**Hand-over note: school robotics club**

I visited the club yesterday. They want a chess-playing gantry robot for open days and for their own experiments in control. A pupil sits at the open front and plays against it. They will build two a year in the school's woodwork and model-making room.

**The game**
- Squares at least 50 mm, with ordinary-looking men.
- The robot must know which squares are occupied, even with a man standing 10 mm off centre.
- It must reach every square and put taken men aside.
- Payload is one man, rated 60 g. Speed is 150 mm/s across the board and 100 mm/s up and down.

**Where it lives**
- A heated classroom, dry in winter and damp in summer.
- A table 1,400 mm wide and 1,000 mm deep, which also has to hold the club's laptop (330 x 208 mm, lid open).
- Two pupils carry it to the cupboard: 20 kg at most, laptop included.
- Somebody will lean a hand on the board. Allow 100 N.

**Safety**
- A stop button within the player's reach. A stop or a power cut must not let anything come down on a hand, and a stop must not drop a man. Releasing the button must start nothing.
- Nothing within reach above 60 °C.
- The school may not wire mains. Everything runs from one approved 12 V, 100 W supply.

**Must fit**
- Motors with the NEMA 17 face, because they keep spares.

**Money and means**
- About €900 for materials and bought parts, without the laptop.
- There is no budget for moulds or dies. One technician has two half-days a week, so hand fitting must be kept down.

The designer's answer:

**Over the men, not under them**

The first question is where the gantry runs. Under the board it would be hidden and cheap, dragging the men by magnets. But a knight has to pass between its neighbours. Its base is 25 mm across, and a king's or a queen's is 28 mm. On 55 mm squares, the line between two files lies 27.5 mm from the men on each side, and the two base radii take 26.5 mm. The 1 mm left is gone as soon as a man stands off centre, and on 50 mm squares they collide anyway. So the gantry goes overhead and lifts.

For the grip I compare fingers with an electromagnet. Fingers need another motor and must suit six shapes of head. A magnet needs only the same steel cap on every man. I take a 40 mm holding magnet, 12 V and 6 W, and caps 8 mm across. A 4 x 16 mm shank under each cap draws the flux through it. I estimate a pull of 2.4 N, against 0.59 N for 60 g.

The magnet's lead fixes the square size. Its 9 mm hose leaves the head midway between two ranks. The king's collar has a radius of 11.5 mm, so on 50 mm squares the gap is 25 - 4.5 - 11.5 = 9 mm, less than a man may stand out of place. On 55 mm squares it is 11.5 mm. That gives a board 470 mm square with its border.

**Two axes on bare rails**

Seven squares are 385 mm. Taken men stand on a ledge behind the board, flush with it. Each horizontal axis gets 453 mm of travel. The magnet then reaches x = -255 to 199 and y = -199 to 254 from the board's middle, while the outer squares lie at 192.5.

Profile rails on aluminium beams would be stiff, but the €900 aim rules the beams out if the rails can carry themselves. They can. A size 15 steel rail is 15 x 10 mm, so I = 1,250 mm⁴. With the head at the left, the left Y rail carries about 34 N over 461 mm between its brackets. Taken as simply supported, it sags 34 x 461³ / (48 x 210,000 x 1,250) = 0.26 mm. The X rail is itself the bridge. It carries about 12 N over 559 mm and sags 0.17 mm. A magnet on a 4 mm sprung float doesn't notice either.

Pine posts are cheaper than extrusions, and the school can saw them. A 95 x 20 mm board is weak fore and aft, just where the Y drive pulls. With 30 N shared by two posts, 322 mm above the aprons, a bare board bends 0.29 mm. A 20 x 35 mm batten glued to its outer edge makes an L-section about eight times as stiff.

The Y motor rides on the left end plate and winds itself along a belt fixed to both left posts. A fixed motor would save 0.5 kg on the bridge, but it needs a return run and a pulley bearing in the timber. Driving one side only saves a cross shaft. The price is that any angular play in the left block, 43 mm long in its body, grows about fourteenfold at the right rail, 622 mm away. A ball block's 0.01 mm or so becomes 0.14 mm there, which the magnet can spare.

All three drive pulleys have 20 teeth of 2 mm pitch, so 40 mm a turn and 0.2 mm a full step. At 1.4 A the X and Y motors give 0.29 N m. Divided by a 6.37 mm radius that is 46 N, and I rate two thirds, 30 N. Bridge and head weigh about 3.9 kg. Reaching 150 mm/s in 0.1 s takes 6 N, which leaves 24 N for wipers and looms. The belts are set to 14 N. At 28 N of drive the slack run of the X belt goes limp, so cable ties keep its ends in their toothed slot.

**A head that stays up**

For Z, a lead screw that holds by itself has about 2 mm lead, and 100 mm/s would need 3,000 rpm. A steep screw slips back and needs a brake anyway. So Z also gets a belt, at 150 rpm, with a power-off brake behind the motor. The brake's 0.25 N m holds 39 N at the belt against 4.5 N of slider, magnet and man. The motor is rated 14 N.

The slider runs on two 6 mm rods with 204 mm of stroke. At the top, a carried king clears a standing one by 35 mm. The frame's foot passes 20 mm over a king. If the head stops up to 4 mm too low, the float spring and the magnet's weight press with about 5 N, not the motor's 21 N.

The stop button drops a self-holding relay in the motor supply, which also applies the brake. The magnet is fed ahead of the button, so the man stays on. Only a fresh start command pulls the relay in, and the axes home first. Left at full current the magnet would reach an estimated 86 °C, too hot for a hand and for its plastic seat. After 20 s a timer circuit on the motion board chops it to 60%, for an estimated 53 °C and 0.77 N. It works outside the firmware, so a hung controller can't keep the full current on.

**Knowing the position**

A camera depends on classroom light. The starting position is known, so occupancy is enough. Each man has a 10 x 3 mm magnet in its base, and each square has two reed switches, 9 mm to either side of its middle, each covering the other's blind line. Eight identical rank boards hang under the panel.

Solid wood squares would lift as the damp changes. Painted plywood moves as little as the plywood panel beneath.

**Making and joining it**

At two a year nothing repays a mould. Carriage, Z frame, slider, ram, brackets and clips are printed in PETG. The two end plates are milled from 10 mm aluminium, because they hold tapped threads and keep the rails level. Timber is sawn and drilled in jigs, which saves the technician's fitting time. Rails, motors, belts, bushings, magnet, supply and converter are bought.

The deck is 9 mm plywood in grooves of the aprons. In 18 mm MDF it would weigh 5.0 kg in place of 2.2 kg and take the robot past 20 kg.

The laptop stands on a shelf behind the board. Beside it, the width would be at least 1,083 + 330 = 1,413 mm, too much for the table.

Motor and switch leads run in a braided loom from the rear left post to the left plate, then in an arch to the head. The magnet's hose slides through an eye, so that it clears the left rail at X home.

Assembly starts with the deck and its electrics. Aprons close round it, then come posts, shelf and chessboard. The left Y rail is the datum. The right end plate has slots, so its block can be set sideways before it is tightened. The head is built on the bench and held by four screws.

**Check against the brief**

- Squares: met, 55 mm. All 64 are within reach.
- Ordinary-looking men: met, the six usual shapes in maple, with only a small steel cap added.
- Taken men: missed in part. Only one row of the ledge is within reach, so the player clears it in a long game. At 31.5 mm apart, to clear the magnet, its 417 mm take about 14 men, and the robot can take 15. Either the Y travel must grow by a row, or the club must agree to the clearing; I have yet to ask.
- Men 10 mm off centre: I expect reading to about 14 mm; to be tested. Lifting is weaker. The magnet's centre pole is 18 mm across, so an 8 mm cap lies wholly on it only up to 5 mm off. For 10 mm, the new magnet described below needs a pole 28 mm across.
- 60 g: four times covered at full current, 1.3 times when chopped; to be tested.
- Speeds: the forces suffice; to be tested with the looms on.
- Table depth: met, 901 mm from stop button to open lid.
- Table width: the plates span 834 mm, and the loom's bow makes it at least 1,083 mm with the bridge at y = 160. It bows further at the rear end; to be tested.
- Laptop: met, on a 520 mm wide shelf.
- Mass: about 17.5 kg with the laptop, an estimate to be weighed.
- 100 N hand: met on strength, about 5 MPa in deck and panel, taking a strip 200 mm wide (for the deck, 13,300 N mm / 2,700 mm³). Birch plywood bears about 30 MPa even across its face grain.
- Damp: plywood squares on a plywood panel, but the narrow border is solid cherry; flatness to be tested over a year.
- Stop: met. The button is on the front of the left post, the brake holds 39 N against 4.5 N, the magnet stays on, and releasing the button starts nothing. Its hold on 60 g once chopped is the test named above.
- Power cut: missed in part. The brake keeps the ram up, but the carried man falls. A permanent holding magnet, which needs current only to let go, must take the electromagnet's place; its pull on the caps, its clean release and its effect on the reeds have to be tested.
- 60 °C: to be tested. The timer circuit chops the magnet's current whatever the firmware does, but the motors warm up too while they hold. The one on Z also carries the brake's 3 W, so its temperature has to be worked out first. With the new magnet, the circuit must end each release pulse instead, so that a hung controller can't burn a hand.
- Supply: met. The robot draws about 33 W of the 100 W, and the school wires no mains. The scan board and its lamps take 0.5 A at 5 V, which from the laptop's USB would come from outside the supply. A converter on the deck makes it from the robot's own 12 V, for about 3 W of the 33 W, and leaves the USB leads only the data.
- NEMA 17: missed in part. The face fits on all three axes, but a plain spare on Z would lack the brake. A constant-force spring, a little stronger than the weight of slider, new magnet and man, must carry the slider, so that it stays up with any motor; its room in the head and its life have to be worked out.
- €900: not costed; a priced parts list must come before release. Pine, bare rails, printed parts and steppers without encoders serve it. Without encoders, a lost step goes unseen until the next homing or until the board reports a missing man, so the firmware must home after every move.
- Hand fitting: jigs and printed parts keep it down, but the hours, with 64 squares and 32 men to glue, still have to be reckoned against two half-days a week.

The model that follows has neither the permanent magnet with its timed release pulse nor the spring on Z yet, and each of them holds up its release.

design.py (build123d, millimetres) builds the pieces and their assembly, and ends with product, the parts list, where each made piece names the folder of its shop programs. Its other words: bodies: what moves as one, the first standing still; joins: how the copies of a body hold; joints: a tree, each at 0 in the pose drawn; loose: taken away before the rest moves; stops: copies that meet at the end of a range; couples: gears, screws, belts and cables; followers: pushed along until they touch; springs: their two ends; cables: drawn only; order: each copy with the way it comes from, and how far; show: about six seconds of the product at work; yearly: how many are made in a year; spec: the ratings, loads, sizes and flows of such a product; turn: leaves its place by turning; drives: what moves each axis; tools: tool points with their payload. Part 1 of 3:

FILE: design.py
"""Chess-playing gantry robot: a timber frame, three belt-driven slides, an electromagnet and a sensing chessboard."""

import math
from collections import namedtuple

from build123d import *


UP, DOWN, EAST, WEST, BACK, FORE = (0, 0, 1), (0, 0, -1), (1, 0, 0), (-1, 0, 0), (0, 1, 0), (0, -1, 0)
ON_BASE = (Align.CENTER, Align.CENTER, Align.MIN)

# Chessboard
SQUARE, BORDER, VENEER, GLUE_LINE = 55, 15, 3, 0.1
BOARD, BOARD_TOP = 8 * SQUARE + 2 * BORDER, 100
PLY = 9
PANEL_Z = BOARD_TOP - VENEER - PLY
LINES = [(k - 3.5) * SQUARE for k in range(8)]  # middles of the files and of the ranks
CHANNEL_W, CHANNEL_DEPTH = 10, 4  # room for the reed switches
LAMP_X, LAMP_Z, LAMP_D, LAMP_SEAT, LEAD_BORE = (-165, -101, -62, 42, 97), 4.5, 5, 7, 3.5
LAMP_GROOVE_Y, LAMP_GROOVE_W, LAMP_GROOVE_DEPTH = -213, 6, 6  # way for the lamps' leads

# Frame
TIMBER, POST_W, POST_H, POST_EDGE, BATTEN_W = 20, 95, 420, 2, 35
LEFT, RIGHT, FRONT, REAR = -412, 340, -236, 335  # outer sides; inner faces of the posts
MID_X, MID_Y = (LEFT + RIGHT) / 2, (FRONT + REAR) / 2
INSIDE_W = RIGHT - LEFT - 4 * TIMBER
APRON_H = PANEL_Z
DECK_Z, GROOVE_DEPTH, GROOVE_PLAY = 55, 6, 0.2  # the deck lies in grooves of the aprons
DECK_TOP = DECK_Z + PLY
DECK_W, DECK_L = INSIDE_W + 2 * GROOVE_DEPTH - 1, REAR - FRONT - 2 * TIMBER + 2 * GROOVE_DEPTH - 1
DECK_WINDOW = (-335, 255, 16)  # x, y and diameter, for the supply's lead
SHELF_X, SHELF_Y, SHELF_Z = (-310, 210), (237, 575), APRON_H - PLY
TAKEN_X, TAKEN_Y, TAKEN_T = (-BOARD / 2, SHELF_X[1]), (SHELF_Y[0], 350), BOARD_TOP - APRON_H  # the ledge for taken men lies flush with the chessboard
BEARER_X, BEARER_L = (-250, 150), 225
APRON_SCREW_Z, DOWEL_Z, DOWEL_D, DOWEL_L, DOWEL_IN = (14, 48), (110, 360), 8, 30, 12
SPACER_D, SPACER_H, SPACER_BORE = 18, PANEL_Z - DECK_TOP, 3.1
BOARD_SPACERS = [(x, y) for y in (222, SQUARE, -2 * SQUARE) for x in (-200, 200)]  # the first two carry pins
PIN_D, PIN_L, PIN_UP = 3, 12, 5
LATTICE_X, LATTICE_Y, LATTICE_W, LATTICE_L, LATTICE_T = 274, 50, 44, 510, 1.5
LATTICE_HOLES, LATTICE_PITCH, LATTICE_BAR = (-245, 0, 245), 50, 6
LATTICE_EDGE = 0.3  # the cut edges are broken on both faces, for hands and leads

# Profile rails and blocks, size MGN15H
RAIL_W, RAIL_H, RAIL_PITCH, RAIL_END, RAIL_SINK = 15, 10, 40, 5, 4.5
BLOCK_W, BLOCK_L, BLOCK_BODY, BLOCK_H, BLOCK_LIFT, BLOCK_HOLES = 32, 58.8, 43.4, 16, 4, 25
BLOCK_TAP = 4
END_SCREWS, END_SINK = [(-12, 10), (12, 10)], 1.8  # y and z of the screws of a block's end caps
STOP_D, STOP_H = 8, 3

# Steppers (NEMA 17 face), GT2 pulleys, idlers and belts
MOTOR_W, MOTOR_HOLES, MOTOR_PILOT, SHAFT_D, SHAFT_L, SHAFT_FLAT = 42.3, 31, 22, 5, 24, 15
MOTOR_L = (60, 48, 34)  # Y, X, Z
BRAKE_D, BRAKE_L = 40, 28  # the Z motor's spring-applied brake
MOTOR_PLUG, MOTOR_PLUG_IN, MOTOR_PLUG_GRIP, MOTOR_SOCKET = (10, 13.5, 5), 5, 0.04, 6  # JST PH, 6 ways, held by its friction lock
TEETH, BELT_PITCH, BELT_W, BELT_T = 20, 2, 6, 1.4
WHEEL_R, PULLEY_D, PULLEY_L, PULLEY_HUB, PULLEY_SCREW = 6.1, 16, 16, 8, 4.5
IDLER_D, IDLER_W, SLEEVE_D, SLEEVE_L = 18, 8.5, 5.5, 9.5
BELT_R = WHEEL_R + BELT_T
TURN_PER_MM = 360 / (TEETH * BELT_PITCH)
CLAMP_BITE = 0.6  # the ribs of a belt clamp stand between the belt's teeth, which are 0.75 high

# Y axis
RAIL_X, RAIL_Z, Y_RAIL_L = (-347, 275), 412, 570
Y_RAIL_HOLES = [MID_Y - Y_RAIL_L / 2 + RAIL_END + k * RAIL_PITCH for k in range(15)]
BRIDGE_Y = 160  # middle of the Y blocks
BRACKET_W, BRACKET_T, BRACKET_H, LEDGE_W, LEDGE_L, LEDGE_T = 54, 20, 48, 18, 55, 10
BRACKET_SCREW_X, BRACKET_SCREW_Z = 18, -28
PLATE_Z, PLATE_T = RAIL_Z + BLOCK_H, 10
PLATE_TOP = PLATE_Z + PLATE_T
MOTOR_X, Y_MOTOR_Y, X_MOTOR_Y = -447, 124, 215
Y_BELT_X, Y_BELT_Z = -375, PLATE_Z - SLEEVE_L / 2  # the belt's back; its middle
Y_IDLERS = [(Y_BELT_X - WHEEL_R, Y_MOTOR_Y + s * (WHEEL_R + BELT_R)) for s in (-1, 1)]
ANCHOR_X, ANCHOR_Z, ANCHOR_L, TAKE_UP = -366, 410, 16, 3  # axis of the tension screw
ANCHOR_LOCK = (Y_BELT_X - 6 - ANCHOR_X, 0, Y_BELT_Z - ANCHOR_Z)  # a set screw presses the belt's teeth into the ribs
ANCHOR_Y = (FRONT + TAKE_UP + ANCHOR_L / 2, REAR - ANCHOR_L / 2)

# X axis
X_RAIL_Y, X_RAIL_FROM, X_RAIL_L = 187, -395, 745
X_RAIL_HOLES = [X_RAIL_FROM + RAIL_END + k * RAIL_PITCH for k in range(19)]
X_STOPS = (X_RAIL_HOLES[2], X_RAIL_HOLES[15])
X_BLOCK_X, X_IDLER_X, X_IDLER_LIFT = 20, 330, 7
X_BELT_Z = PLATE_TOP + X_IDLER_LIFT + SLEEVE_L / 2
CARRIAGE_Z, CARRIAGE_T, CARRIAGE_X, CARRIAGE_WALL, CARRIAGE_H = PLATE_TOP + BLOCK_H, 8.5, (-32, 54), 10, 25
X_CLAMP_Y = X_MOTOR_Y - BELT_R - X_RAIL_Y  # the belt's back, from the middle of the X block's top
X_LUG_Y, X_LUG_Z = (BLOCK_W / 2 + 0.5, X_CLAMP_Y + 6), X_BELT_Z - BELT_W / 2 - 0.75 - CARRIAGE_Z
X_TIE_X, X_TIE_SLOT = [sum(CARRIAGE_X) / 2 + s * 7 for s in (-1, 1)], (3.2, 1.6)  # a cable tie keeps each end of the belt in the carriage's slot
BUNDLE_D, BUNDLE_X = 6, -410  # the head's leads are tied down on the left plate, between the runs of the X belt, and pass under them
LEFT_OUTLINE = [(-484, 101, 3), (-369, 101, 3), (-369, 130, 4), (-304, 130, 3), (-304, 246, 3), (-484, 246, 3)]  # x, y, radius
LEAD_HOLE, LEAD_HOLE_D, LEAD_HOLE_MOUTH = (-318.5, 152), 5, 5.8  # the Y switch's lead goes down here, inboard of the rail and its brackets
RIGHT_OUTLINE = [(255, 130, 3), (350, 130, 3), (350, 228, 3), (255, 228, 3)]
FLOAT_SLOT, TENSION_SLOT, HEAD_SINK = 2, 6, 3.5  # side setting of the right foot; take-up of an idler

# Head: its origin is the Z motor's axis on the back of the frame
HEAD = (42, 170, 502)
Z_FRAME_W, Z_FRAME_T, Z_FRAME_TOP, Z_FRAME_FOOT = 76, 7, 26, -284
Z_WINDOW_W, Z_WINDOW = 36, (-250, -42)
ROD_D, ROD_X, ROD_Y, ROD_L, ROD_FOOT = 6, 31, -24, 290, -264
LUG_W, LUG_FRONT, FOOT_LUG, ROD_SCREW_Z = 16, -34, (-272, -254), 19
Z_IDLER_Z, Z_BELT_Y = -270, -Z_FRAME_T - SLEEVE_L / 2
IDLER_WASHER = (9, 3.2, 0.8)  # ISO 7093 M3, let into the frame's face
AXLE_BUSH_D, AXLE_BUSH_BORE, AXLE_BUSH_L = 5.5, 3.1, Z_FRAME_T - IDLER_WASHER[2]  # the idler's axle is clamped metal to metal
AXLE_FLANGE_D, AXLE_FLANGE_T = 16, 2
JACK_SLOT_W, JACK_NUT_Z, JACK_L = 5.8, -258, 25  # a screw jacks the bush down its slot, and holds the belt's tension
BELT_LUG_X, BELT_LUG_Z = (-12, -2), (-50, -26)
TIE_W, TIE_T, TIE_HEAD, TIE_Z = 2.5, 1, 4, (-44, -32)  # a cable tie keeps each end of the belt in the slider's slot
TIE_Y = (Z_BELT_Y - BELT_W / 2 - 1, Z_BELT_Y + BELT_W / 2 + 0.1)
HEAD_SCREWS = [(x, z) for x in (-22, 22) for z in (-33, -44)]
SLIDER_Z, SLIDER_W, SLIDER_H, SLIDER_Y, SLIDER_TOP = -98, 80, 50, (-58, -15), 6
BUSH_D, BUSH_L, BUSH_PLAY = 12, 35, 0.15  # LM6LUU, bonded in
ROD_FLOAT = 0.8  # the right rod sits in slots, and is set to the slider
RAM_Y, RAM_D, RAM_BORE, RAM_L, RAM_CAP, RAM_CROSS = -52, 38, 32, 136, 9, 12
RAM_SCREWS = [(-10, 0), (10, 0), (0, 11)]  # from the ram's axis
RAM_FOOT = SLIDER_Z - SLIDER_TOP - RAM_L
PLUG_H, SPRING_POCKET, FLOAT, STEM_D = 21, 8, 4, 6  # the magnet's sprung float
SPRING_D, SPRING_WIRE, SPRING_FREE, SPRING_COILS = 9, 0.6, 18, 6
MAGNET_D, MAGNET_H, FILM_T = 40, 25, 0.2
OUTLET_D, OUTLET_L, OUTLET_Z, OUTLET_WAY = 5, 4, 18, (1, -1, 0)  # the grommet of the magnet's lead
MAGNET_FACE = HEAD[2] + RAM_FOOT - FLOAT - MAGNET_H - FILM_T

# Travel, from stop to stop
Y_RANGE = (Y_RAIL_HOLES[1] + STOP_D / 2 + BLOCK_L / 2 - BRIDGE_Y, Y_RAIL_HOLES[-1] - STOP_D / 2 - BLOCK_L / 2 - BRIDGE_Y)
X_RANGE = (X_STOPS[0] + STOP_D / 2 + BLOCK_L / 2 - X_BLOCK_X, X_STOPS[1] - STOP_D / 2 - BLOCK_L / 2 - X_BLOCK_X)
Z_RANGE = (FOOT_LUG[1] - SLIDER_Z + SLIDER_H, -SLIDER_Z)

# Home switches: the origin is under the plunger's tip, which points along +x
SWITCH_W, SWITCH_L, SWITCH_T, PLUNGER_OUT, SWITCH_PRESS, PAD_H = 12.8, 6.5, 5.8, 4.5, 2, 8
SWITCH_TRAVEL = 3  # it trips after 0.8, and the axis meets its hard stop 1.2 later
SWITCH_HOLES = [(-PLUNGER_OUT - 4.5, y) for y in (-3.25, 3.25)]
X_SWITCH = Pos(X_STOPS[0] + STOP_D / 2 + SWITCH_PRESS, 173, PLATE_TOP + PAD_H)
Y_SWITCH = Location(Plane((-323.5, REAR - Y_RANGE[1] + SWITCH_PRESS, PLATE_Z - PAD_H), BACK, DOWN))
Z_SWITCH_LOCAL = Location(Plane((-30, LUG_FRONT, -SWITCH_PRESS), DOWN, FORE))

# Looms
LOOM_D, ARCH_D, HOSE_D = 26, 12, 9
CLIP_W, CLIP_WALL, CLIP_FOOT, CLIP_HOLES = 14, 3, 4, 21
SOCKET_D, SOCKET_H, SOCKET_FOOT, SOCKET_HOLES = 18, 18, 4, [(13, -5), (13, 5)]
PLATE_CLIP = Pos(-475, 172, PLATE_TOP)
POST_CLIP = Location(Plane((-398, REAR + TIMBER, 345), WEST, BACK))
PLATE_SOCKET = Pos(-333, 234, PLATE_TOP) * Rot(0, 0, 180)
HEAD_SOCKET_LOCAL = Pos(-45, -10, Z_FRAME_TOP)
HOSE_RING_D, HOSE_MOUTH, HOSE_RIB, HOSE_BESIDE = 14, 7, 0.5, (0, -14)  # the hose has a ring of its own in front of the arch's
HOSE_CLAMP_X, HOSE_CLAMP_Y, HOSE_CLAMP_Z, SADDLE_T = (8, 23), -9, -21, 3  # from the ram's foot
SADDLE_X, SADDLE_Z = -6, (4, 20)
HOSE_LINE = -SQUARE / 2  # the clamp aims the hose between two ranks, past the neighbouring men
GUIDE_AT, GUIDE_Z, GUIDE_T, GUIDE_D, GUIDE_BORE = (-72, -51), -110, 8, 18, 12  # from the head's origin; at X home it holds the hose 7 off the left rail
GUIDE_ARM, GUIDE_FOOT, GUIDE_HOLES = 6, 5, (-31, -23)
LOOM_HOLE = (-345, 110, 16)  # x, z and diameter in the rear left post

# Electrics
PCB_T, PCB_LIFT, PCB_HOLE, PCB_MARGIN = 1.6, 5, 3.2, 5
RANK_PCB, RANK_HOLES = (494, 34), [(-222, 12.5), (0, -12.5), (222, 12.5)]
REED_OFFSET = 9  # a reed lies to each side of a square's middle, so that each covers the other's blind line
SCAN_PCB, SCAN_AT = (76, 170), (-302, -55)
MOTION_PCB, MOTION_AT = (96, 130), (-312, 150)
RANK_PLUG_X = 241.5  # columns on the left, the row on the right
SCAN_PLUGS = {**{f"rank {k + 1}": (20, -66 + 14 * k) for k in range(8)}, "rows": (-20, -52), "lamps": (-20, -66), "usb": (-18, 85), "power": (38, 45)}
MOTION_PLUGS = {"y motor": (-30, 29), "x motor": (0, 29), "z motor": (30, 29), "x switch": (-36, -48), "y switch": (-24, -48), "z switch": (-12, -48),
                "magnet": (28, 57), "brake": (-36, -14), "supply": (-27, 59), "stop": (-3, 59), "usb": (24, -65), "converter": (48, 0)}
CONVERTER, CONVERTER_AT = (27, 46, 14), (-236, 40)  # makes 5 V for the scan board and its lamps
SUPPLY, SUPPLY_AT, STRAP_W, STRAP_LEG, STRAP_T, STRAP_LIP = (67, 167, 35), (-100, 224), 20, 12, 3, 9
STRAP_Y = [SUPPLY_AT[1] + s * (SUPPLY[1] / 2 + 0.2 + STRAP_T - STRAP_W / 2) for s in (-1, 1)]
CORD_HOLE = (SUPPLY_AT[0], DECK_Z - SUPPLY[2] / 2, 25)  # x, z and diameter in the rear apron: the mains plug goes in through it
STOP_AT = (-355, FRONT - TIMBER, 104)  # the stop button faces the player, low on the front left post
STOP_PLATE, STOP_PLATE_T, STOP_BORE, STOP_SCREW_X, STOP_ROOM = (60, 36), 3, 16.2, (-22, 22), 25
ROW_TERMINAL_Y = -150
LAPTOP_AT, LAPTOP, LID_H, LID_T, LID_LEAN = (-56, 362), (330, 208, 14), 212, 6, 14

# Chessmen: outlines as (radius, height, corner radius), from the foot to the cap
FELT_T, CAP_D, CAP_H, BASE_MAGNET = 1, 8, 3, (10, 3)
CAP_SHANK, CAP_DEPTH = 4, 16  # the long shank draws the magnet's flux through the cap
KNIGHT_T, KNIGHT_EDGE, KNIGHT_DOWEL, KNIGHT_DOWEL_IN = 13, 2, (4, 16), 8
NOTCH_W, NOTCH_DEPTH, NOTCH_FROM, NOTCHES = 3, 3, 6, 6


def foot(r):
    return [(r, 0, 0), (r, 5, 1.5), (r - 2.5, 7, 1.6), (r - 1.8, 10.5, 2)]


MEN = {
    "pawn": foot(10.5) + [(5, 15, 6), (3.8, 25, 2), (7.5, 28, 1), (4, 31, 2.4), (7, 37, 4), (7, 42.5, 4), (4, 46, 0)],
    "rook": foot(12.5) + [(7.8, 15, 6), (6.5, 33, 3), (10, 37.5, 1.5), (10, 47, 0)],
    "knight": foot(12.5)[:3] + [(11.5, 11, 2), (10, 14, 0)],
    "bishop": foot(12.5) + [(6.3, 17, 8), (4, 41, 2), (9, 44, 1), (4.2, 48, 2.4), (8.5, 55, 6), (7, 64, 10), (4, 71, 0)],
    "queen": foot(14) + [(7.8, 18, 10), (5, 54, 2), (11, 57.5, 1), (5.5, 61.5, 2), (7, 71, 12), (10.5, 80, 1.2), (6, 83, 2), (6, 87, 2), (4, 90, 0)],
    "king": foot(14) + [(8.3, 18, 10), (5.5, 56, 2), (11.5, 59.5, 1), (6, 63.5, 2), (7.5, 72, 12), (10.5, 83, 1.5), (4.5, 86.5, 2), (4.5, 94, 0)],
}
KNIGHT_HEAD = [(-9, 0, 2.5), (9, 0, 2.5), (10, 8, 6), (-1, 25, 2.2), (12.5, 20, 2.5), (16, 26, 2.5), (7, 38, 5), (6, 45, 2.5), (-6, 45, 2.5), (-12, 33, 14), (-12, 15, 20)]  # forward, up, radius
KNIGHT_H = KNIGHT_HEAD[7][1]
BACK_RANK = ["rook", "knight", "bishop", "queen", "king", "bishop", "knight", "rook"]
POSITION = [(colour, kind, LINES[file], LINES[rank]) for colour, home, pawns, pushed in (("White", 0, 1, 3), ("Black", 7, 6, 5)) for file in range(8)
            for kind, rank in ((BACK_RANK[file], home), ("pawn", pushed if file == 4 else pawns))]

# Holes and screws
Bore = namedtuple("Bore", "at along d depth sink", defaults=(0,))
Screw = namedtuple("Screw", "at way d length")
M3_CLEAR, M3_HEAD, M4_CLEAR, INSERT_D, INSERT_L, SMALL_INSERT = 3.4, 6.5, 4.5, 4, 6, (3, 4)
WASHER = (7, 3.2, 0.5)  # ISO 7089 M3


def ahead(point, way, distance):
    return tuple(p + w * distance for p, w in zip(point, way))


def through(screws, thick, sunk=True):
    """Clearance holes in the piece under the heads."""
    return [Bore(s.at, s.way, round(s.d + 0.5, 1), thick, 2 * s.d * sunk) for s in screws]


def pilots(screws, thick, most=99):
    """Pilot holes in the wood that lies so far behind the heads."""
    return [Bore(ahead(s.at, s.way, thick), s.way, round(0.7 * s.d, 1), min(s.length - thick + 1, most)) for s in screws]


def seen_from(origin, holes):
    return [h._replace(at=ahead(h.at, origin, -1)) for h in holes]


def square_of(side, x=0, y=0):
    return [(x + a * side / 2, y + b * side / 2) for a, b in ((-1, -1), (1, -1), (1, 1), (-1, 1))]


def spots(place, points, z=0):
    return [tuple((place * Pos(x, y, z)).position) for x, y in points]


def pcb_holes(size, x=0, y=0):
    return [(x + a * (size[0] / 2 - PCB_MARGIN), y + b * (size[1] / 2 - PCB_MARGIN)) for a in (-1, 1) for b in (-1, 1)]


# The four corners: outer side, inner face of the post, and the ways inward along x and y
Corner = namedtuple("Corner", "x y in_x in_y rail")
CORNERS = [Corner(LEFT, FRONT, 1, 1, RAIL_X[0]), Corner(RIGHT, FRONT, -1, 1, RAIL_X[1]), Corner(RIGHT, REAR, -1, -1, RAIL_X[1]), Corner(LEFT, REAR, 1, -1, RAIL_X[0])]
POST_AT = [(c.x + c.in_x * POST_W / 2, c.y - c.in_y * TIMBER / 2, 0) for c in CORNERS]
BATTEN_AT = [(c.x + c.in_x * TIMBER / 2, c.y + c.in_y * BATTEN_W / 2, 0) for c in CORNERS]
SIDE_APRON_AT = [(LEFT + 1.5 * TIMBER, MID_Y, 0), (RIGHT - 1.5 * TIMBER, MID_Y, 0)]
FRONT_APRON_AT, REAR_APRON_AT = (MID_X, FRONT + TIMBER / 2, 0), (MID_X, REAR - TIMBER / 2, 0)
BEARER_AT = [(x, REAR + BEARER_L / 2, 0) for x in BEARER_X]
DECK_AT, SHELF_AT = (MID_X, MID_Y, DECK_Z), (sum(SHELF_X) / 2, sum(SHELF_Y) / 2, SHELF_Z)

POST_SCREWS = [[Screw((c.x + c.in_x * 70, c.y - c.in_y * TIMBER, z), (0, c.in_y, 0), 4, 35) for z in APRON_SCREW_Z] for c in CORNERS]
BATTEN_SCREWS = [[Screw((c.x, c.y + c.in_y * 22, z), (c.in_x, 0, 0), 4, 35) for z in APRON_SCREW_Z] for c in CORNERS]
BRACKET_SCREWS = [[Screw((c.rail + s * BRACKET_SCREW_X, c.y + c.in_y * BRACKET_T, RAIL_Z + BRACKET_SCREW_Z), (0, -c.in_y, 0), 4, 35) for s in (-1, 1)] for c in CORNERS]
DOWELS = [[(c.x + c.in_x * TIMBER / 2, c.y, z) for z in DOWEL_Z] for c in CORNERS]
BEARER_SCREWS = [[Screw((x, REAR - TIMBER, z), BACK, 4, 50) for z in (14, 42)] for x in BEARER_X]
SHELF_SCREWS = [[Screw((x, y, APRON_H), DOWN, 3, 25) for y in (REAR + 50, REAR + BEARER_L - 30)] for x in BEARER_X]
BOLTED_SPACERS = [(LATTICE_X, LATTICE_Y + y) for y in LATTICE_HOLES]
SPACERS = BOARD_SPACERS + BOLTED_SPACERS
SPACER_SCREWS = [Screw((x, y, DECK_Z), UP, 4, 25) for x, y in BOARD_SPACERS]
STRAP_SCREWS = [Screw((SUPPLY_AT[0] + s * (SUPPLY[0] + STRAP_LEG + 1) / 2, y, DECK_TOP), DOWN, 3, 25) for y in STRAP_Y for s in (-1, 1)]
PCB_SPOTS = pcb_holes(SCAN_PCB, *SCAN_AT) + pcb_holes(MOTION_PCB, *MOTION_AT)
PCB_SCREWS = [Screw((x, y, DECK_TOP + PCB_LIFT + PCB_T), DOWN, 2.9, 13) for x, y in PCB_SPOTS]
RANK_SCREWS = [Screw((x, rank + y, PANEL_Z - PCB_T), UP, 2.9, 9.5) for rank in LINES for x, y in RANK_HOLES]
AT_STOP = Location(Plane(STOP_AT, EAST, FORE))
STOP_SCREWS = [Screw(p, BACK, 3.9, 19) for p in spots(AT_STOP, [(x, 0) for x in STOP_SCREW_X], STOP_PLATE_T)]
CLIP_SPOTS = [(0, -CLIP_HOLES), (0, CLIP_HOLES)]
POST_CLIP_SCREWS = [Screw(p, FORE, 2.9, 19) for p in spots(POST_CLIP, CLIP_SPOTS, CLIP_FOOT)]
ANCHOR_SCREWS = [Screw((ANCHOR_X, FRONT - TIMBER, ANCHOR_Z), BACK, 4, 45), Screw((ANCHOR_X, REAR + TIMBER, ANCHOR_Z), FORE, 4, 45)]


def post_holes(k):
    c = CORNERS[k]
    own = {0: through(ANCHOR_SCREWS[:1], TIMBER, False) + pilots(STOP_SCREWS, STOP_PLATE_T) + [Bore(STOP_AT, BACK, STOP_ROOM, TIMBER)],
           3: through(ANCHOR_SCREWS[1:], TIMBER, False) + pilots(POST_CLIP_SCREWS, CLIP_FOOT) + [Bore((LOOM_HOLE[0], REAR, LOOM_HOLE[1]), BACK, LOOM_HOLE[2], TIMBER)]}
    dowels = [Bore(p, (0, -c.in_y, 0), DOWEL_D, DOWEL_IN + 1) for p in DOWELS[k]]
    return seen_from(POST_AT[k], through(POST_SCREWS[k], TIMBER) + pilots(BRACKET_SCREWS[k], BRACKET_T) + dowels + own.get(k, []))


def batten_holes(k):
    dowels = [Bore(p, (0, CORNERS[k].in_y, 0), DOWEL_D, DOWEL_L - DOWEL_IN + 1) for p in DOWELS[k]]
    return seen_from(BATTEN_AT[k], through(BATTEN_SCREWS[k], TIMBER) + dowels)


LEFT_APRON_HOLES = seen_from(SIDE_APRON_AT[0], pilots(BATTEN_SCREWS[0] + BATTEN_SCREWS[3], TIMBER))
RIGHT_APRON_HOLES = seen_from(SIDE_APRON_AT[1], pilots(BATTEN_SCREWS[1] + BATTEN_SCREWS[2], TIMBER))
FRONT_APRON_HOLES = seen_from(FRONT_APRON_AT, pilots(POST_SCREWS[0] + POST_SCREWS[1], TIMBER))
REAR_APRON_HOLES = seen_from(REAR_APRON_AT, pilots(POST_SCREWS[2] + POST_SCREWS[3], TIMBER) + through(sum(BEARER_SCREWS, []), TIMBER)
                             + [Bore((CORD_HOLE[0], REAR, CORD_HOLE[1]), FORE, CORD_HOLE[2], TIMBER)])
BEARER_HOLES = seen_from(BEARER_AT[0], pilots(BEARER_SCREWS[0], TIMBER) + pilots(SHELF_SCREWS[0], PLY))
SHELF_HOLES = seen_from(SHELF_AT, through(sum(SHELF_SCREWS, []), PLY))
DECK_HOLES = seen_from(DECK_AT, through(SPACER_SCREWS + STRAP_SCREWS, PLY) + pilots(PCB_SCREWS, PCB_LIFT + PCB_T)
                       + [Bore((x, y, DECK_TOP), DOWN, d, PLY) for x, y, d in [DECK_WINDOW, *[(*p, M3_CLEAR) for p in BOLTED_SPACERS]]])
PANEL_PILOTS = seen_from((0, 0, PANEL_Z), pilots(RANK_SCREWS, PCB_T, PLY - 1))
PANEL_PIN_HOLES = [Bore((x, y, 0), UP, d, PIN_UP + 1) for (x, y), d in zip(BOARD_SPACERS, (PIN_D + 0.2, PIN_D + 0.6))]
LAMP_HOLES = [Bore((x, -BOARD / 2, LAMP_Z), BACK, d, depth) for x in LAMP_X for d, depth in ((LEAD_BORE, BOARD / 2 + LAMP_GROOVE_Y), (LAMP_D + 0.1, LAMP_SEAT))]
LAMP_GROOVE_X = (-BOARD / 2, LAMP_X[-1] + 10)

# End plates, in the product's x and y
LEFT_BLOCK_HOLES, RIGHT_BLOCK_HOLES = (square_of(BLOCK_HOLES, x, BRIDGE_Y) for x in RAIL_X)
MOTOR_AT = [(MOTOR_X, Y_MOTOR_Y), (MOTOR_X, X_MOTOR_Y)]
BUNDLE_TIE_HOLES = [(BUNDLE_X + s * (BUNDLE_D / 2 + TIE_T), X_MOTOR_Y) for s in (-1, 1)]
LEFT_CLEAR = square_of(MOTOR_HOLES, *MOTOR_AT[0]) + square_of(MOTOR_HOLES, *MOTOR_AT[1]) + BUNDLE_TIE_HOLES + Y_IDLERS + LEFT_BLOCK_HOLES
LEFT_M3 = [(x, X_RAIL_Y) for x in X_RAIL_HOLES[:3]] + [p[:2] for p in spots(PLATE_CLIP, CLIP_SPOTS) + spots(PLATE_SOCKET, SOCKET_HOLES)]
LEFT_M2 = [p[:2] for p in spots(X_SWITCH, SWITCH_HOLES) + spots(Y_SWITCH, SWITCH_HOLES)]
RIGHT_M3 = [(x, X_RAIL_Y) for x in X_RAIL_HOLES[-2:]]
PILOT_BORE = MOTOR_PILOT + 0.2
PLATE_AT = [(x, BRIDGE_Y, PLATE_Z) for x in RAIL_X]

# Holes of the printed head
ROD_BORE = Bore((-ROD_X, ROD_Y, Z_FRAME_TOP), DOWN, ROD_D, Z_FRAME_TOP)
ROD_SEATS = [Bore((s * ROD_X, LUG_FRONT, ROD_SCREW_Z), BACK, INSERT_D, ROD_Y - LUG_FRONT) for s in (-1, 1)]
Z_SWITCH_SEATS = [Bore(p, BACK, SMALL_INSERT[0], SMALL_INSERT[1] + 1.5) for p in spots(Z_SWITCH_LOCAL, SWITCH_HOLES)]
GUIDE_SEATS = [Bore((x, 0, GUIDE_Z + GUIDE_T / 2), FORE, INSERT_D, Z_FRAME_T) for x in GUIDE_HOLES]
BUSH_BORES = [Bore((s * ROD_X, ROD_Y, -SLIDER_H), UP, BUSH_D + BUSH_PLAY, BUSH_L) for s in (-1, 1)]


# Features that many pieces share

def block(x, y, z, mode=Mode.ADD):
    """A box between the given limits along each axis."""
    with Locations((sum(x) / 2, sum(y) / 2, sum(z) / 2)):
        Box(abs(x[1] - x[0]), abs(y[1] - y[0]), abs(z[1] - z[0]), mode=mode)


def both(size):
    return -size / 2, size / 2


def round_bar(d, length, at=(0, 0, 0), along=UP, mode=Mode.ADD):
    with Locations(Plane(at, z_dir=along)):
        Cylinder(d / 2, length, align=ON_BASE, mode=mode)


def drill(holes):
    for size in dict.fromkeys((h.d, h.depth, h.sink) for h in holes):
        d, depth, sink = size
        with Locations(*[Plane(h.at, z_dir=h.along) for h in holes if (h.d, h.depth, h.sink) == size]):
            Cylinder(d / 2, depth, align=ON_BASE, mode=Mode.SUBTRACT)
            if sink:
                Cone(sink / 2, d / 2, (sink - d) / 2, align=ON_BASE, mode=Mode.SUBTRACT)


def outline(points, plane=Plane.XY):
    """A face from corners (u, v, radius)."""
    with BuildSketch(plane) as sketch:
        Polygon(*[p[:2] for p in points], align=None)
        for u, v, radius in points:
            if radius:
                fillet(sketch.vertices().sort_by_distance((u, v, 0))[0], radius)
    return sketch.sketch


def sharp(points, plane=Plane.XY):
    return outline([(*p, 0) for p in points], plane)


def hexagon(across_flats, plane):
    with BuildSketch(plane) as sketch:
        RegularPolygon(across_flats / 2, 6, major_radius=False)
    return sketch.sketch


def clamp_slot(length, back, side):
    """Outline (along the belt, across it) of a toothed slot: its plain wall lies at back, its ribs on the given side."""
    teeth, wall, points = int(length / BELT_PITCH / 2), back + side * (BELT_T + 0.1), []
    for k in range(1 - min(teeth, 6), min(teeth, 6)):
        u, tip = k * BELT_PITCH, back + side * (BELT_T - CLAMP_BITE)
        points += [(u - 0.75, wall), (u - 0.25, tip), (u + 0.25, tip), (u + 0.75, wall)]
    return [(-length / 2, back), (-length / 2, wall), *points, (length / 2, wall), (length / 2, back)]


# The timber frame

def make_post(k):
    with BuildPart() as post:
        with BuildSketch():
            RectangleRounded(POST_W, TIMBER, POST_EDGE)
        extrude(amount=POST_H)
        drill(post_holes(k))
    return post.part


def make_front_left_post():
    return make_post(0)


def make_front_right_post():
    return make_post(1)


def make_rear_right_post():
    return make_post(2)


def make_rear_left_post():
    return make_post(3)


def make_batten(k=0):
    with BuildPart() as batten:
        Box(TIMBER, BATTEN_W, POST_H, align=ON_BASE)
        drill(batten_holes(k))
    return batten.part


def make_mirrored_batten():
    return make_batten(1)


GROOVE_Z = (DECK_Z, DECK_TOP + GROOVE_PLAY)


def side_apron(inward, holes):
    with BuildPart() as apron:
        Box(TIMBER, REAR - FRONT, APRON_H, align=ON_BASE)
        block((inward * TIMBER / 2, inward * (TIMBER / 2 - GROOVE_DEPTH)), both(REAR - FRONT), GROOVE_Z, Mode.SUBTRACT)
        drill(holes)
    return apron.part


def cross_apron(inward, height, holes):
    with BuildPart() as apron:
        Box(INSIDE_W, TIMBER, height, align=ON_BASE)
        block(both(INSIDE_W), (inward * TIMBER / 2, inward * (TIMBER / 2 - GROOVE_DEPTH)), GROOVE_Z, Mode.SUBTRACT)
        drill(holes)
    return apron.part


def make_left_apron():
    return side_apron(1, LEFT_APRON_HOLES)


def make_right_apron():
    return side_apron(-1, RIGHT_APRON_HOLES)


def make_front_apron():
    return cross_apron(1, APRON_H, FRONT_APRON_HOLES)


def make_rear_apron():
    return cross_apron(-1, SHELF_Z, REAR_APRON_HOLES)


def make_bearer():
    with BuildPart() as bearer:
        Box(TIMBER, BEARER_L, SHELF_Z, align=ON_BASE)
        drill(BEARER_HOLES)
    return bearer.part


PANEL_CORNER = 4
SHELF_W, SHELF_L = SHELF_X[1] - SHELF_X[0], SHELF_Y[1] - SHELF_Y[0]
TAKEN_W, TAKEN_L = TAKEN_X[1] - TAKEN_X[0], TAKEN_Y[1] - TAKEN_Y[0]


def plywood(width, length, holes, thick=PLY):
    with BuildPart() as sheet:
        with BuildSketch():
            RectangleRounded(width, length, PANEL_CORNER)
        extrude(amount=thick)
        drill(holes)
    return sheet.part


def make_deck():
    return plywood(DECK_W, DECK_L, DECK_HOLES)


def make_shelf():
    return plywood(SHELF_W, SHELF_L, SHELF_HOLES)


def make_ledge():
    return plywood(TAKEN_W, TAKEN_L, [], TAKEN_T)


def make_spacer():
    with BuildPart() as spacer:
        round_bar(SPACER_D, SPACER_H)
        round_bar(SPACER_BORE, SPACER_H, mode=Mode.SUBTRACT)
    return spacer.part


def lattice_openings():
    """Triangles that leave a zigzag of bars, clear of the screws and of the row terminal."""
    half, reach = LATTICE_W / 2 - 4, LATTICE_PITCH / 2 - LATTICE_BAR / 2
    middles = [(k, k * LATTICE_PITCH / 2) for k in range(-6, 9) if k]
    return [[((-1) ** k * -half, y - reach, 1.5), ((-1) ** k * half, y, 1.5), ((-1) ** k * -half, y + reach, 1.5)] for k, y in middles]


def make_lattice_strip():
    with BuildPart() as strip:
        with BuildSketch():
            RectangleRounded(LATTICE_W, LATTICE_L, PANEL_CORNER)
        extrude(amount=LATTICE_T)
        extrude([outline(t).face() for t in lattice_openings()], amount=LATTICE_T, dir=UP, mode=Mode.SUBTRACT)
        chamfer([e for f in strip.faces().filter_by(Axis.Z) for e in f.edges()], LATTICE_EDGE)
        drill([Bore((0, y, 0), UP, M3_CLEAR, LATTICE_T) for y in LATTICE_HOLES])
    return strip.part


STOP_OUTLINE = [(x * STOP_PLATE[0], y * STOP_PLATE[1], 3) for x, y in square_of(1)]
STOP_HOLES = [(x, 0, M4_CLEAR) for x in STOP_SCREW_X] + [(0, 0, STOP_BORE)]


def make_stop_plate():
    with BuildPart() as plate:
        extrude(outline(STOP_OUTLINE), amount=STOP_PLATE_T, dir=UP)
        drill([Bore((x, y, 0), UP, d, STOP_PLATE_T) for x, y, d in STOP_HOLES])
    return plate.part


def make_supply_strap():
    inner, leg = SUPPLY[0] + 1, (SUPPLY[0] + STRAP_LEG + 1) / 2
    with BuildPart() as strap:
        block(both(inner + 2 * STRAP_LEG), both(STRAP_W), (-SUPPLY[2] - STRAP_T, 0))
        chamfer(strap.edges().filter_by(Axis.Y).group_by(Axis.Z)[0], 5)
        block(both(inner), both(STRAP_W), (-SUPPLY[2], 0), Mode.SUBTRACT)
        block(both(inner), (-STRAP_W / 2, STRAP_T - STRAP_W / 2), (-SUPPLY[2], STRAP_LIP - SUPPLY[2]))
        drill([Bore((s * leg, 0, 0), DOWN, 2.3, 18) for s in (-1, 1)])
    return strap.part


# The chessboard and its men

def make_board_panel():
    with BuildPart() as panel:
        Box(BOARD, BOARD, PLY, align=ON_BASE)
        with Locations(*[(0, y, 0) for y in LINES]):
            Box(BOARD, CHANNEL_W, CHANNEL_DEPTH, align=ON_BASE, mode=Mode.SUBTRACT)
        with BuildSketch():
            with Locations((sum(LAMP_GROOVE_X) / 2, LAMP_GROOVE_Y)):
                SlotCenterToCenter(LAMP_GROOVE_X[1] - LAMP_GROOVE_X[0], LAMP_GROOVE_W)
        extrude(amount=LAMP_GROOVE_DEPTH, mode=Mode.SUBTRACT)
        drill(PANEL_PILOTS + PANEL_PIN_HOLES + LAMP_HOLES)
    return panel.part


TILE = [(*p, 0) for p in square_of(SQUARE - GLUE_LINE)]
MITRED = [(-BOARD / 2 + GLUE_LINE, -BORDER, 0), (BOARD / 2 - GLUE_LINE, -BORDER, 0), (4 * SQUARE - GLUE_LINE, 0, 0), (-4 * SQUARE + GLUE_LINE, 0, 0)]


def veneer(points):
    with BuildPart() as leaf:
        extrude(outline(points), amount=VENEER, dir=UP)
    return leaf.part


def make_light_square():
    return veneer(TILE)


def make_dark_square():
    return veneer(TILE)


def make_border():
    return veneer(MITRED)


def man_height(kind):
    return MEN[kind][-1][1] + KNIGHT_H * (kind == "knight")


def top_hole(kind):
    """Diameter and depth of the hole for the cap, or for the knight's dowel."""
    return (KNIGHT_DOWEL[0], KNIGHT_DOWEL_IN + 0.5) if kind == "knight" else (CAP_SHANK + 0.1, CAP_DEPTH + 1)


MAGNET_POCKET = (BASE_MAGNET[0] + 0.1, BASE_MAGNET[1])


def turned_man(kind):
    top = MEN[kind][-1][1]
    with BuildPart() as man:
        revolve(outline([(0, 0, 0), *MEN[kind], (0, top, 0)], Plane.XZ), Axis.Z)
        drill([Bore((0, 0, 0), UP, *MAGNET_POCKET), Bore((0, 0, top), DOWN, *top_hole(kind))])
        if kind == "rook":
            with BuildSketch(Plane.XY.offset(top)):
                with PolarLocations(NOTCH_FROM + 5, NOTCHES):
                    SlotCenterToCenter(10, NOTCH_W)
            extrude(amount=-NOTCH_DEPTH, mode=Mode.SUBTRACT)
    return man.part


def make_pawn():
    return turned_man("pawn")


def make_rook():
    return turned_man("rook")


def make_knight_base():
    return turned_man("knight")


def make_bishop():
    return turned_man("bishop")


def make_queen():
    return turned_man("queen")


def make_king():
    return turned_man("king")


KNIGHT_HOLES = [Bore((0, 0, 0), BACK, KNIGHT_DOWEL[0], KNIGHT_DOWEL[1] - KNIGHT_DOWEL_IN + 0.5), Bore((0, KNIGHT_H, 0), FORE, *top_hole("pawn"))]


def make_knight_head():
    with BuildPart() as head:
        extrude(outline(KNIGHT_HEAD), amount=KNIGHT_T / 2, both=True)
        fillet([e for f in head.faces().filter_by(Axis.Z) for e in f.edges()], KNIGHT_EDGE)
        drill(KNIGHT_HOLES)
    return head.part


CAP_EDGE = 0.4


def make_cap():
    with BuildPart() as cap:
        round_bar(CAP_D, CAP_H)
        round_bar(CAP_SHANK, CAP_DEPTH, along=DOWN)
        ends = cap.edges().filter_by(GeomType.CIRCLE).sort_by(Axis.Z)
        chamfer([ends[0], ends[-1]], CAP_EDGE)
    return cap.part


def disc(d, thick):
    with BuildPart() as part:
        round_bar(d, thick)
    return part.part


FELT_D, FILM_D = 20, MAGNET_D - 2


def make_felt():
    return disc(FELT_D, FELT_T)


def make_release_film():
    return disc(FILM_D, FILM_T)


# Y axis and bridge

def make_rail_bracket():
    with BuildPart() as bracket:
        block(both(BRACKET_W), (0, BRACKET_T), (-BRACKET_H, -LEDGE_T))
        fillet(bracket.edges().filter_by(Axis.Y), 3)
        gusset = [(0, 0), (0, -30), (BRACKET_T, -30), (LEDGE_L, -LEDGE_T), (LEDGE_L, 0)]
        extrude(sharp(gusset, Plane.YZ), amount=LEDGE_W / 2, both=True)
        drill(through([Screw((s * BRACKET_SCREW_X, BRACKET_T, BRACKET_SCREW_Z), FORE, 4, 35) for s in (-1, 1)], BRACKET_T))
        drill([Bore((0, y - FRONT, 0), DOWN, INSERT_D, INSERT_L + 3) for y in Y_RAIL_HOLES[:2]])
    return bracket.part


def make_belt_anchor():
    """Its origin lies on the tension screw. The nut sits in either of two traps, so that it serves at both ends of the belt."""
    floor, top, belt = RAIL_Z - LEDGE_T - ANCHOR_Z, PLATE_Z - 0.8 - ANCHOR_Z, Y_BELT_X - ANCHOR_X
    side, flank = ANCHOR_LOCK[0], RAIL_X[0] - LEDGE_W / 2 - 0.3 - ANCHOR_X
    with BuildPart() as anchor:
        extrude(sharp([(side, floor), (flank, floor), (flank, 5.5), (1.5, 5.5), (1.5, top), (side, top)], Plane.XZ), amount=ANCHOR_L / 2, both=True)
        slot = sharp([(v, u) for u, v in clamp_slot(ANCHOR_L, belt, 1)], Plane.XY.offset(Y_BELT_Z - BELT_W / 2 - ANCHOR_Z))
        extrude(slot, amount=2 * BELT_W, dir=UP, mode=Mode.SUBTRACT)
        drill([Bore((0, -ANCHOR_L / 2, 0), BACK, M4_CLEAR, ANCHOR_L), Bore(ANCHOR_LOCK, EAST, INSERT_D, INSERT_L)])
        for s in (-1, 1):
            extrude(hexagon(7.3, Plane((0, s * ANCHOR_L / 2, 0), EAST, (0, -s, 0))), amount=NUTS[4][1], mode=Mode.SUBTRACT)
    return anchor.part


def make_left_plate():
    with BuildPart() as plate:
        with Locations((-RAIL_X[0], -BRIDGE_Y)):
            add(extrude(outline(LEFT_OUTLINE), amount=PLATE_T, dir=UP, mode=Mode.PRIVATE))
        drill(seen_from(PLATE_AT[0], [Bore((*LEAD_HOLE, z), way, LEAD_HOLE_D, PLATE_T, LEAD_HOLE_MOUTH) for z, way in ((PLATE_TOP, DOWN), (PLATE_Z, UP))]))
        for points, d, depth in ((MOTOR_AT, PILOT_BORE, PLATE_T), (LEFT_CLEAR, M3_CLEAR, PLATE_T), (LEFT_BLOCK_HOLES, M3_HEAD, HEAD_SINK), (LEFT_M3, 3, PLATE_T), (LEFT_M2, 2, PLATE_T)):
            drill(seen_from(PLATE_AT[0], [Bore((x, y, PLATE_TOP), DOWN, d, depth) for x, y in points]))
    return plate.part


def make_right_plate():
    with BuildPart() as plate:
        with Locations((-RAIL_X[1], -BRIDGE_Y)):
            add(extrude(outline(RIGHT_OUTLINE), amount=PLATE_T, dir=UP, mode=Mode.PRIVATE))
        with BuildSketch():
            with Locations(*square_of(BLOCK_HOLES)):
                SlotCenterToCenter(FLOAT_SLOT, M3_CLEAR)
            with Locations((X_IDLER_X - RAIL_X[1], X_MOTOR_Y - BRIDGE_Y)):
                SlotCenterToCenter(TENSION_SLOT, M3_CLEAR)
        extrude(amount=PLATE_T, mode=Mode.SUBTRACT)
        with BuildSketch(Plane.XY.offset(PLATE_T)):
            with Locations(*square_of(BLOCK_HOLES)):
                SlotCenterToCenter(FLOAT_SLOT, M3_HEAD)
        extrude(amount=-HEAD_SINK, mode=Mode.SUBTRACT)
        drill(seen_from(PLATE_AT[1], [Bore((x, y, PLATE_TOP), DOWN, 3, PLATE_T) for x, y in RIGHT_M3]))
    return plate.part


def make_switch_pad():
    with BuildPart() as pad:
        block((-PLUNGER_OUT - SWITCH_L - 1.5, -PLUNGER_OUT), both(SWITCH_W), (-PAD_H, 0))
        drill([Bore((x, y, 0), DOWN, 2.4, PAD_H) for x, y in SWITCH_HOLES])
    return pad.part


def make_loom_clip():
    r = LOOM_D / 2
    with BuildPart() as clip:
        with BuildSketch(Plane.YZ):
            with Locations((0, r)):
                Circle(r + CLIP_WALL)
            Rectangle(LOOM_D + 2 * CLIP_WALL, r, align=(Align.CENTER, Align.MIN))
            Rectangle(2 * CLIP_HOLES + 9, CLIP_FOOT, align=(Align.CENTER, Align.MIN))
            with Locations((0, r)):
                Circle(r, mode=Mode.SUBTRACT)
            Rectangle(LOOM_D, LOOM_D, mode=Mode.SUBTRACT)
        extrude(amount=CLIP_W / 2, both=True)
        drill([Bore((x, y, 0), UP, M3_CLEAR, CLIP_FOOT) for x, y in CLIP_SPOTS])
    return clip.part


def make_loom_socket():
    with BuildPart() as socket:
        block((0, SOCKET_HOLES[0][0] + 4), both(SOCKET_D), (0, SOCKET_FOOT))
        fillet(socket.edges().filter_by(Axis.Z).group_by(Axis.X)[-1], 3)
        round_bar(SOCKET_D, SOCKET_H)
        round_bar(ARCH_D + 0.4, SOCKET_H, mode=Mode.SUBTRACT)
        block((-SOCKET_D, 0), both(8), (0, 8), Mode.SUBTRACT)  # way in for the leads
        drill([Bore((x, y, 0), UP, M3_CLEAR, SOCKET_FOOT) for x, y in SOCKET_HOLES])
    return socket.part


def hose_ring(at, along, mouth, length):
    """The corrugated hose snaps in through the mouth, and a rib stands in one of its grooves."""
    plane, r, middle = Plane(at, mouth, Vector(mouth).cross(Vector(along))), HOSE_D / 2 + 0.1, length / 2
    bore = [(0, 0), (r, 0), (r, middle - 0.8), (r - HOSE_RIB, middle - 0.2), (r - HOSE_RIB, middle + 0.2), (r, middle + 0.8), (r, length), (0, length)]
    round_bar(HOSE_RING_D, length, at, along)
    revolve(sharp(bore, plane), Axis(at, along), mode=Mode.SUBTRACT)
    extrude(sharp([(0, 0), (HOSE_D, 0), (HOSE_D, length), (0, length)], plane), amount=HOSE_MOUTH / 2, both=True, mode=Mode.SUBTRACT)


def make_head_socket():
    with BuildPart() as socket:
        add(make_loom_socket())
        hose_ring((*HOSE_BESIDE, 0), UP, FORE, SOCKET_H)
    return socket.part


def make_hose_guide():
    """An eye on an arm, in which the hose slides; its foot lies behind the Z frame."""
    edge, (x, y), half = -Z_FRAME_W / 2, GUIDE_AT, GUIDE_ARM / 2
    arm = [(-Z_WINDOW_W / 2, 0, 0), (-Z_WINDOW_W / 2, GUIDE_FOOT, 0), (edge - GUIDE_ARM, GUIDE_FOOT, 3), (edge - GUIDE_ARM, -GUIDE_ARM, 3),
           (x - half, y + half, 0), (x + half, y - half, 0), (edge, -Z_FRAME_T, 0), (edge, 0, 0)]
    with BuildPart() as guide:
        extrude(outline(arm), amount=GUIDE_T, dir=UP)
        round_bar(GUIDE_D, GUIDE_T, (x, y, 0))
        drill([Bore((x, y, z), way, GUIDE_BORE, GUIDE_T, GUIDE_BORE + 2.4) for z, way in ((0, UP), (GUIDE_T, DOWN))])
        drill([Bore((hole, 0, GUIDE_T / 2), BACK, M3_CLEAR, GUIDE_FOOT) for hole in GUIDE_HOLES])
    return guide.part


def make_hose_clamp():
    """A saddle on the ram holds the hose's end. The magnet's grommet floats in its slot, which keeps the magnet from turning."""
    front, outlet = (-RAM_D / 2 - SADDLE_T, HOSE_CLAMP_Y), OUTLET_Z - MAGNET_H - FLOAT / 2
    foot = HOSE_CLAMP_Z - HOSE_RING_D / 2
    with BuildPart() as clamp:
        block((SADDLE_X, HOSE_CLAMP_X[1]), front, SADDLE_Z)
        block(HOSE_CLAMP_X, front, (HOSE_CLAMP_Z - HOSE_D / 2, SADDLE_Z[0]))
        hose_ring((HOSE_CLAMP_X[0], HOSE_LINE, HOSE_CLAMP_Z), EAST, FORE, HOSE_CLAMP_X[1] - HOSE_CLAMP_X[0])
        drill([Bore((0, 0, 0), UP, RAM_D, SADDLE_Z[1]), Bore((0, 0, 1), DOWN, MAGNET_D + 2, 1 - foot), Bore((0, front[0], RAM_CROSS), BACK, M3_CLEAR, 2 * SADDLE_T)])
        with BuildSketch(Plane((0, 0, outlet), UP, OUTLET_WAY)):
            SlotCenterToCenter(FLOAT + 0.6, OUTLET_D + 0.6)
        extrude(amount=MAGNET_D, mode=Mode.SUBTRACT)
    return clamp.part


# The head

def make_carriage():
    """Its origin is the middle of the X block's top."""
    face, (lug, rear), drop = HEAD[1] - X_RAIL_Y, X_LUG_Y, X_LUG_Z
    head_x, head_z = HEAD[0] - X_BLOCK_X, HEAD[2] - CARRIAGE_Z
    section = [(face, 0), (lug, 0), (lug, drop), (rear, drop), (rear, CARRIAGE_T), (face + CARRIAGE_WALL + 5, CARRIAGE_T),
               (face + CARRIAGE_WALL, CARRIAGE_T + 5), (face + CARRIAGE_WALL, CARRIAGE_H), (face, CARRIAGE_H)]
    length, middle = CARRIAGE_X[1] - CARRIAGE_X[0], sum(CARRIAGE_X) / 2
    with BuildPart() as carriage:
        extrude(sharp(section, Plane.YZ.offset(CARRIAGE_X[0])), amount=length, dir=EAST)
        slot = sharp([(middle + u, v) for u, v in clamp_slot(length, X_CLAMP_Y, 1)], Plane.XY.offset(drop))
        extrude(slot, amount=BELT_W + 0.75, dir=UP, mode=Mode.SUBTRACT)
        for x in X_TIE_X:
            block([x + u for u in both(X_TIE_SLOT[0])], (lug, lug + X_TIE_SLOT[1]), (drop, CARRIAGE_T), Mode.SUBTRACT)
        tongue, half = 2, Z_WINDOW_W / 2 - 0.25  # it registers in the frame's window
        register = sharp([(head_x - half, face), (head_x - half + tongue, face - tongue), (head_x + half - tongue, face - tongue), (head_x + half, face)])
        extrude(register, amount=head_z + Z_WINDOW[1], dir=UP)
        drill([Bore((x, y, 0), UP, M3_CLEAR, CARRIAGE_T) for x, y in square_of(BLOCK_HOLES)])
        drill([Bore((x, y, CARRIAGE_T), UP, 6.2, CARRIAGE_H) for x, y in square_of(BLOCK_HOLES)[:2]])
        drill([Bore((head_x + x, face, head_z + z), BACK, INSERT_D, INSERT_L + 2) for x, z in HEAD_SCREWS])
    return carriage.part


Z_FRAME_LYING = Rot(0, 90, 0)  # its length lies along x, as on the printer's bed

def make_z_frame():
    edge, plate = Z_FRAME_W / 2, (-Z_FRAME_T, 0)
    with BuildPart() as frame:
        block(both(Z_FRAME_W), plate, (Z_FRAME_FOOT, Z_FRAME_TOP))
        fillet(frame.edges().filter_by(Axis.Y).group_by(Axis.Z)[0], 5)
        block(both(Z_WINDOW_W), plate, Z_WINDOW, Mode.SUBTRACT)
        block(both(Z_FRAME_W), (LUG_FRONT, 0), (Z_FRAME_TOP - 5, Z_FRAME_TOP))  # bar between the upper lugs
        for s in (-1, 1):
            lug = (s * (edge - LUG_W), s * edge)
            block(lug, (LUG_FRONT, 0), (0, Z_FRAME_TOP))
            block(lug, (LUG_FRONT + 2, 0), FOOT_LUG)
            block((s * (edge - 5), s * edge), (SLIDER_Y[1] + 1, 0), (FOOT_LUG[1], 0))  # rib
        drill([ROD_BORE, Bore((-ROD_X, ROD_Y, FOOT_LUG[1]), DOWN, ROD_D + 0.2, FOOT_LUG[1] - ROD_FOOT, ROD_D + 1.2), *ROD_SEATS, *Z_SWITCH_SEATS, *GUIDE_SEATS])
        for top, bottom in ((Z_FRAME_TOP, 0), (FOOT_LUG[1], ROD_FOOT)):
            with BuildSketch(Plane.XY.offset(bottom)):
                with Locations((ROD_X, ROD_Y - 0.1)):
                    SlotCenterToCenter(ROD_FLOAT, ROD_D + 0.2)
            extrude(amount=top - bottom, mode=Mode.SUBTRACT)
        drill([Bore((0, 0, 0), FORE, MOTOR_PILOT + 0.4, Z_FRAME_T)])  # NEMA 17 face
        drill([Bore((x, 0, z), FORE, M3_CLEAR, Z_FRAME_T) for x, z in square_of(MOTOR_HOLES) + HEAD_SCREWS])
        drill([Bore(p, DOWN, INSERT_D, INSERT_L + 2) for p in spots(HEAD_SOCKET_LOCAL, SOCKET_HOLES)])
        with BuildSketch(Plane.XZ):
            with Locations((0, Z_IDLER_Z)):
                SlotCenterToCenter(TENSION_SLOT, JACK_SLOT_W, rotation=90)
                Rectangle(JACK_SLOT_W, JACK_NUT_Z - Z_IDLER_Z, align=(Align.CENTER, Align.MIN))  # its square end traps the jack nut
        extrude(amount=Z_FRAME_T, mode=Mode.SUBTRACT)
        drill([Bore((0, -Z_FRAME_T / 2, Z_WINDOW[0]), DOWN, M3_CLEAR, Z_WINDOW[0] - JACK_NUT_Z)])
        with BuildSketch(Plane.XZ.offset(Z_FRAME_T)):  # recess for the washer under the idler
            with Locations((0, Z_IDLER_Z)):
                SlotCenterToCenter(TENSION_SLOT, IDLER_WASHER[0] + 0.6, rotation=90)
        extrude(amount=-IDLER_WASHER[2], mode=Mode.SUBTRACT)
    with BuildPart() as lying:
        with Locations(Z_FRAME_LYING):
            add(frame.part)
    return lying.part


AXLE_BUSH_EDGE = 0.3


def make_axle_bush():
    """Its flange lies behind the Z frame, and keeps the idler's axle from tilting."""
    with BuildPart() as bush:
        round_bar(AXLE_FLANGE_D, AXLE_FLANGE_T)
        round_bar(AXLE_BUSH_D, AXLE_FLANGE_T + AXLE_BUSH_L)
        chamfer(bush.edges().filter_by(GeomType.CIRCLE).sort_by(Axis.Z)[-1], AXLE_BUSH_EDGE)
        round_bar(AXLE_BUSH_BORE, AXLE_FLANGE_T + AXLE_BUSH_L, mode=Mode.SUBTRACT)
    return bush.part


def make_slider():
    edge, wall, housing = SLIDER_W / 2, -17, ROD_Y - 9
    lug_x, lug_back, lug_z = BELT_LUG_X, Z_BELT_Y + BELT_W / 2 + 0.5, BELT_LUG_Z
    with BuildPart() as slider:
        block(both(SLIDER_W), (SLIDER_Y[0], wall), (-SLIDER_TOP, 0))
        block(both(SLIDER_W), (wall - 5, wall), (-SLIDER_H, 0))
        for s in (-1, 1):
            block((s * (ROD_X - 9), s * edge), (housing, SLIDER_Y[1]), (-SLIDER_H, 0))
            block((s * (edge - 8), s * edge), (SLIDER_Y[0], housing), (-SLIDER_H, 0))  # cheek
        notch = sharp([(-10, 0), (-10, -5), (0, -15), (10, -5), (10, 0)], Plane.XZ)
        extrude(notch, amount=2 - ROD_Y, dir=FORE, mode=Mode.SUBTRACT)  # room for the pulley at the top of the stroke
        lug = [(wall, lug_z[0]), (lug_back, lug_z[0]), (lug_back, lug_z[1]), (wall, lug_z[1] + lug_back - wall)]
        extrude(sharp(lug, Plane.YZ.offset(lug_x[0])), amount=lug_x[1] - lug_x[0], dir=EAST)
        slot = sharp([(v, sum(lug_z) / 2 + u * (1.7 if abs(u) == 12 else 1)) for u, v in clamp_slot(24, -BELT_R, 1)], Plane.XZ.offset(BELT_W / 2 - Z_BELT_Y))
        extrude(slot, amount=2 * BELT_W, dir=BACK, mode=Mode.SUBTRACT)
        for z in TIE_Z:
            for way in ((wall, TIE_Y[0]), (TIE_Y[1], lug_back)):  # tunnel and groove for a tie
                block(lug_x, way, (z - TIE_W / 2 - 0.35, z + TIE_W / 2 + 0.35), Mode.SUBTRACT)
        drill([b._replace(sink=BUSH_D + 1) for b in BUSH_BORES] + [b._replace(d=ROD_D + 2, depth=SLIDER_H) for b in BUSH_BORES])
        drill([Bore((x, RAM_Y + y, 0), DOWN, M3_CLEAR, SLIDER_TOP) for x, y in RAM_SCREWS])
    return slider.part


def make_ram():
    with BuildPart() as ram:
        round_bar(RAM_D, RAM_L)
        chamfer(ram.edges().filter_by(GeomType.CIRCLE), 0.8)
        drill([Bore((0, 0, 0), UP, RAM_BORE, RAM_L - RAM_CAP, RAM_BORE + 1), Bore((0, -RAM_D / 2, RAM_CROSS), BACK, M3_CLEAR, 5)])
        drill([Bore((x, y, RAM_L), DOWN, INSERT_D, RAM_CAP) for x, y in RAM_SCREWS])
    return ram.part


PLUG_D = RAM_BORE - 0.3


def make_ram_plug():
    with BuildPart() as plug:
        round_bar(PLUG_D, PLUG_H)
        chamfer(plug.edges().filter_by(GeomType.CIRCLE).sort_by(Axis.Z)[-1], 0.8)
        drill([Bore((0, 0, 0), UP, SPRING_D + 1.5, SPRING_POCKET), Bore((0, 0, 0), UP, STEM_D + 0.3, PLUG_H), Bore((0, -PLUG_D / 2, RAM_CROSS), BACK, INSERT_D, INSERT_L + 3)])
    return plug.part


def tube(outer, inner, length):
    with BuildPart() as part:
        round_bar(outer, length)
        round_bar(inner, length, mode=Mode.SUBTRACT)
    return part.part


def make_float_spring():
    return tube(SPRING_D, SPRING_D - 2 * SPRING_WIRE, SPRING_POCKET + FLOAT)


# Circuit boards

PCB_CORNER = 2
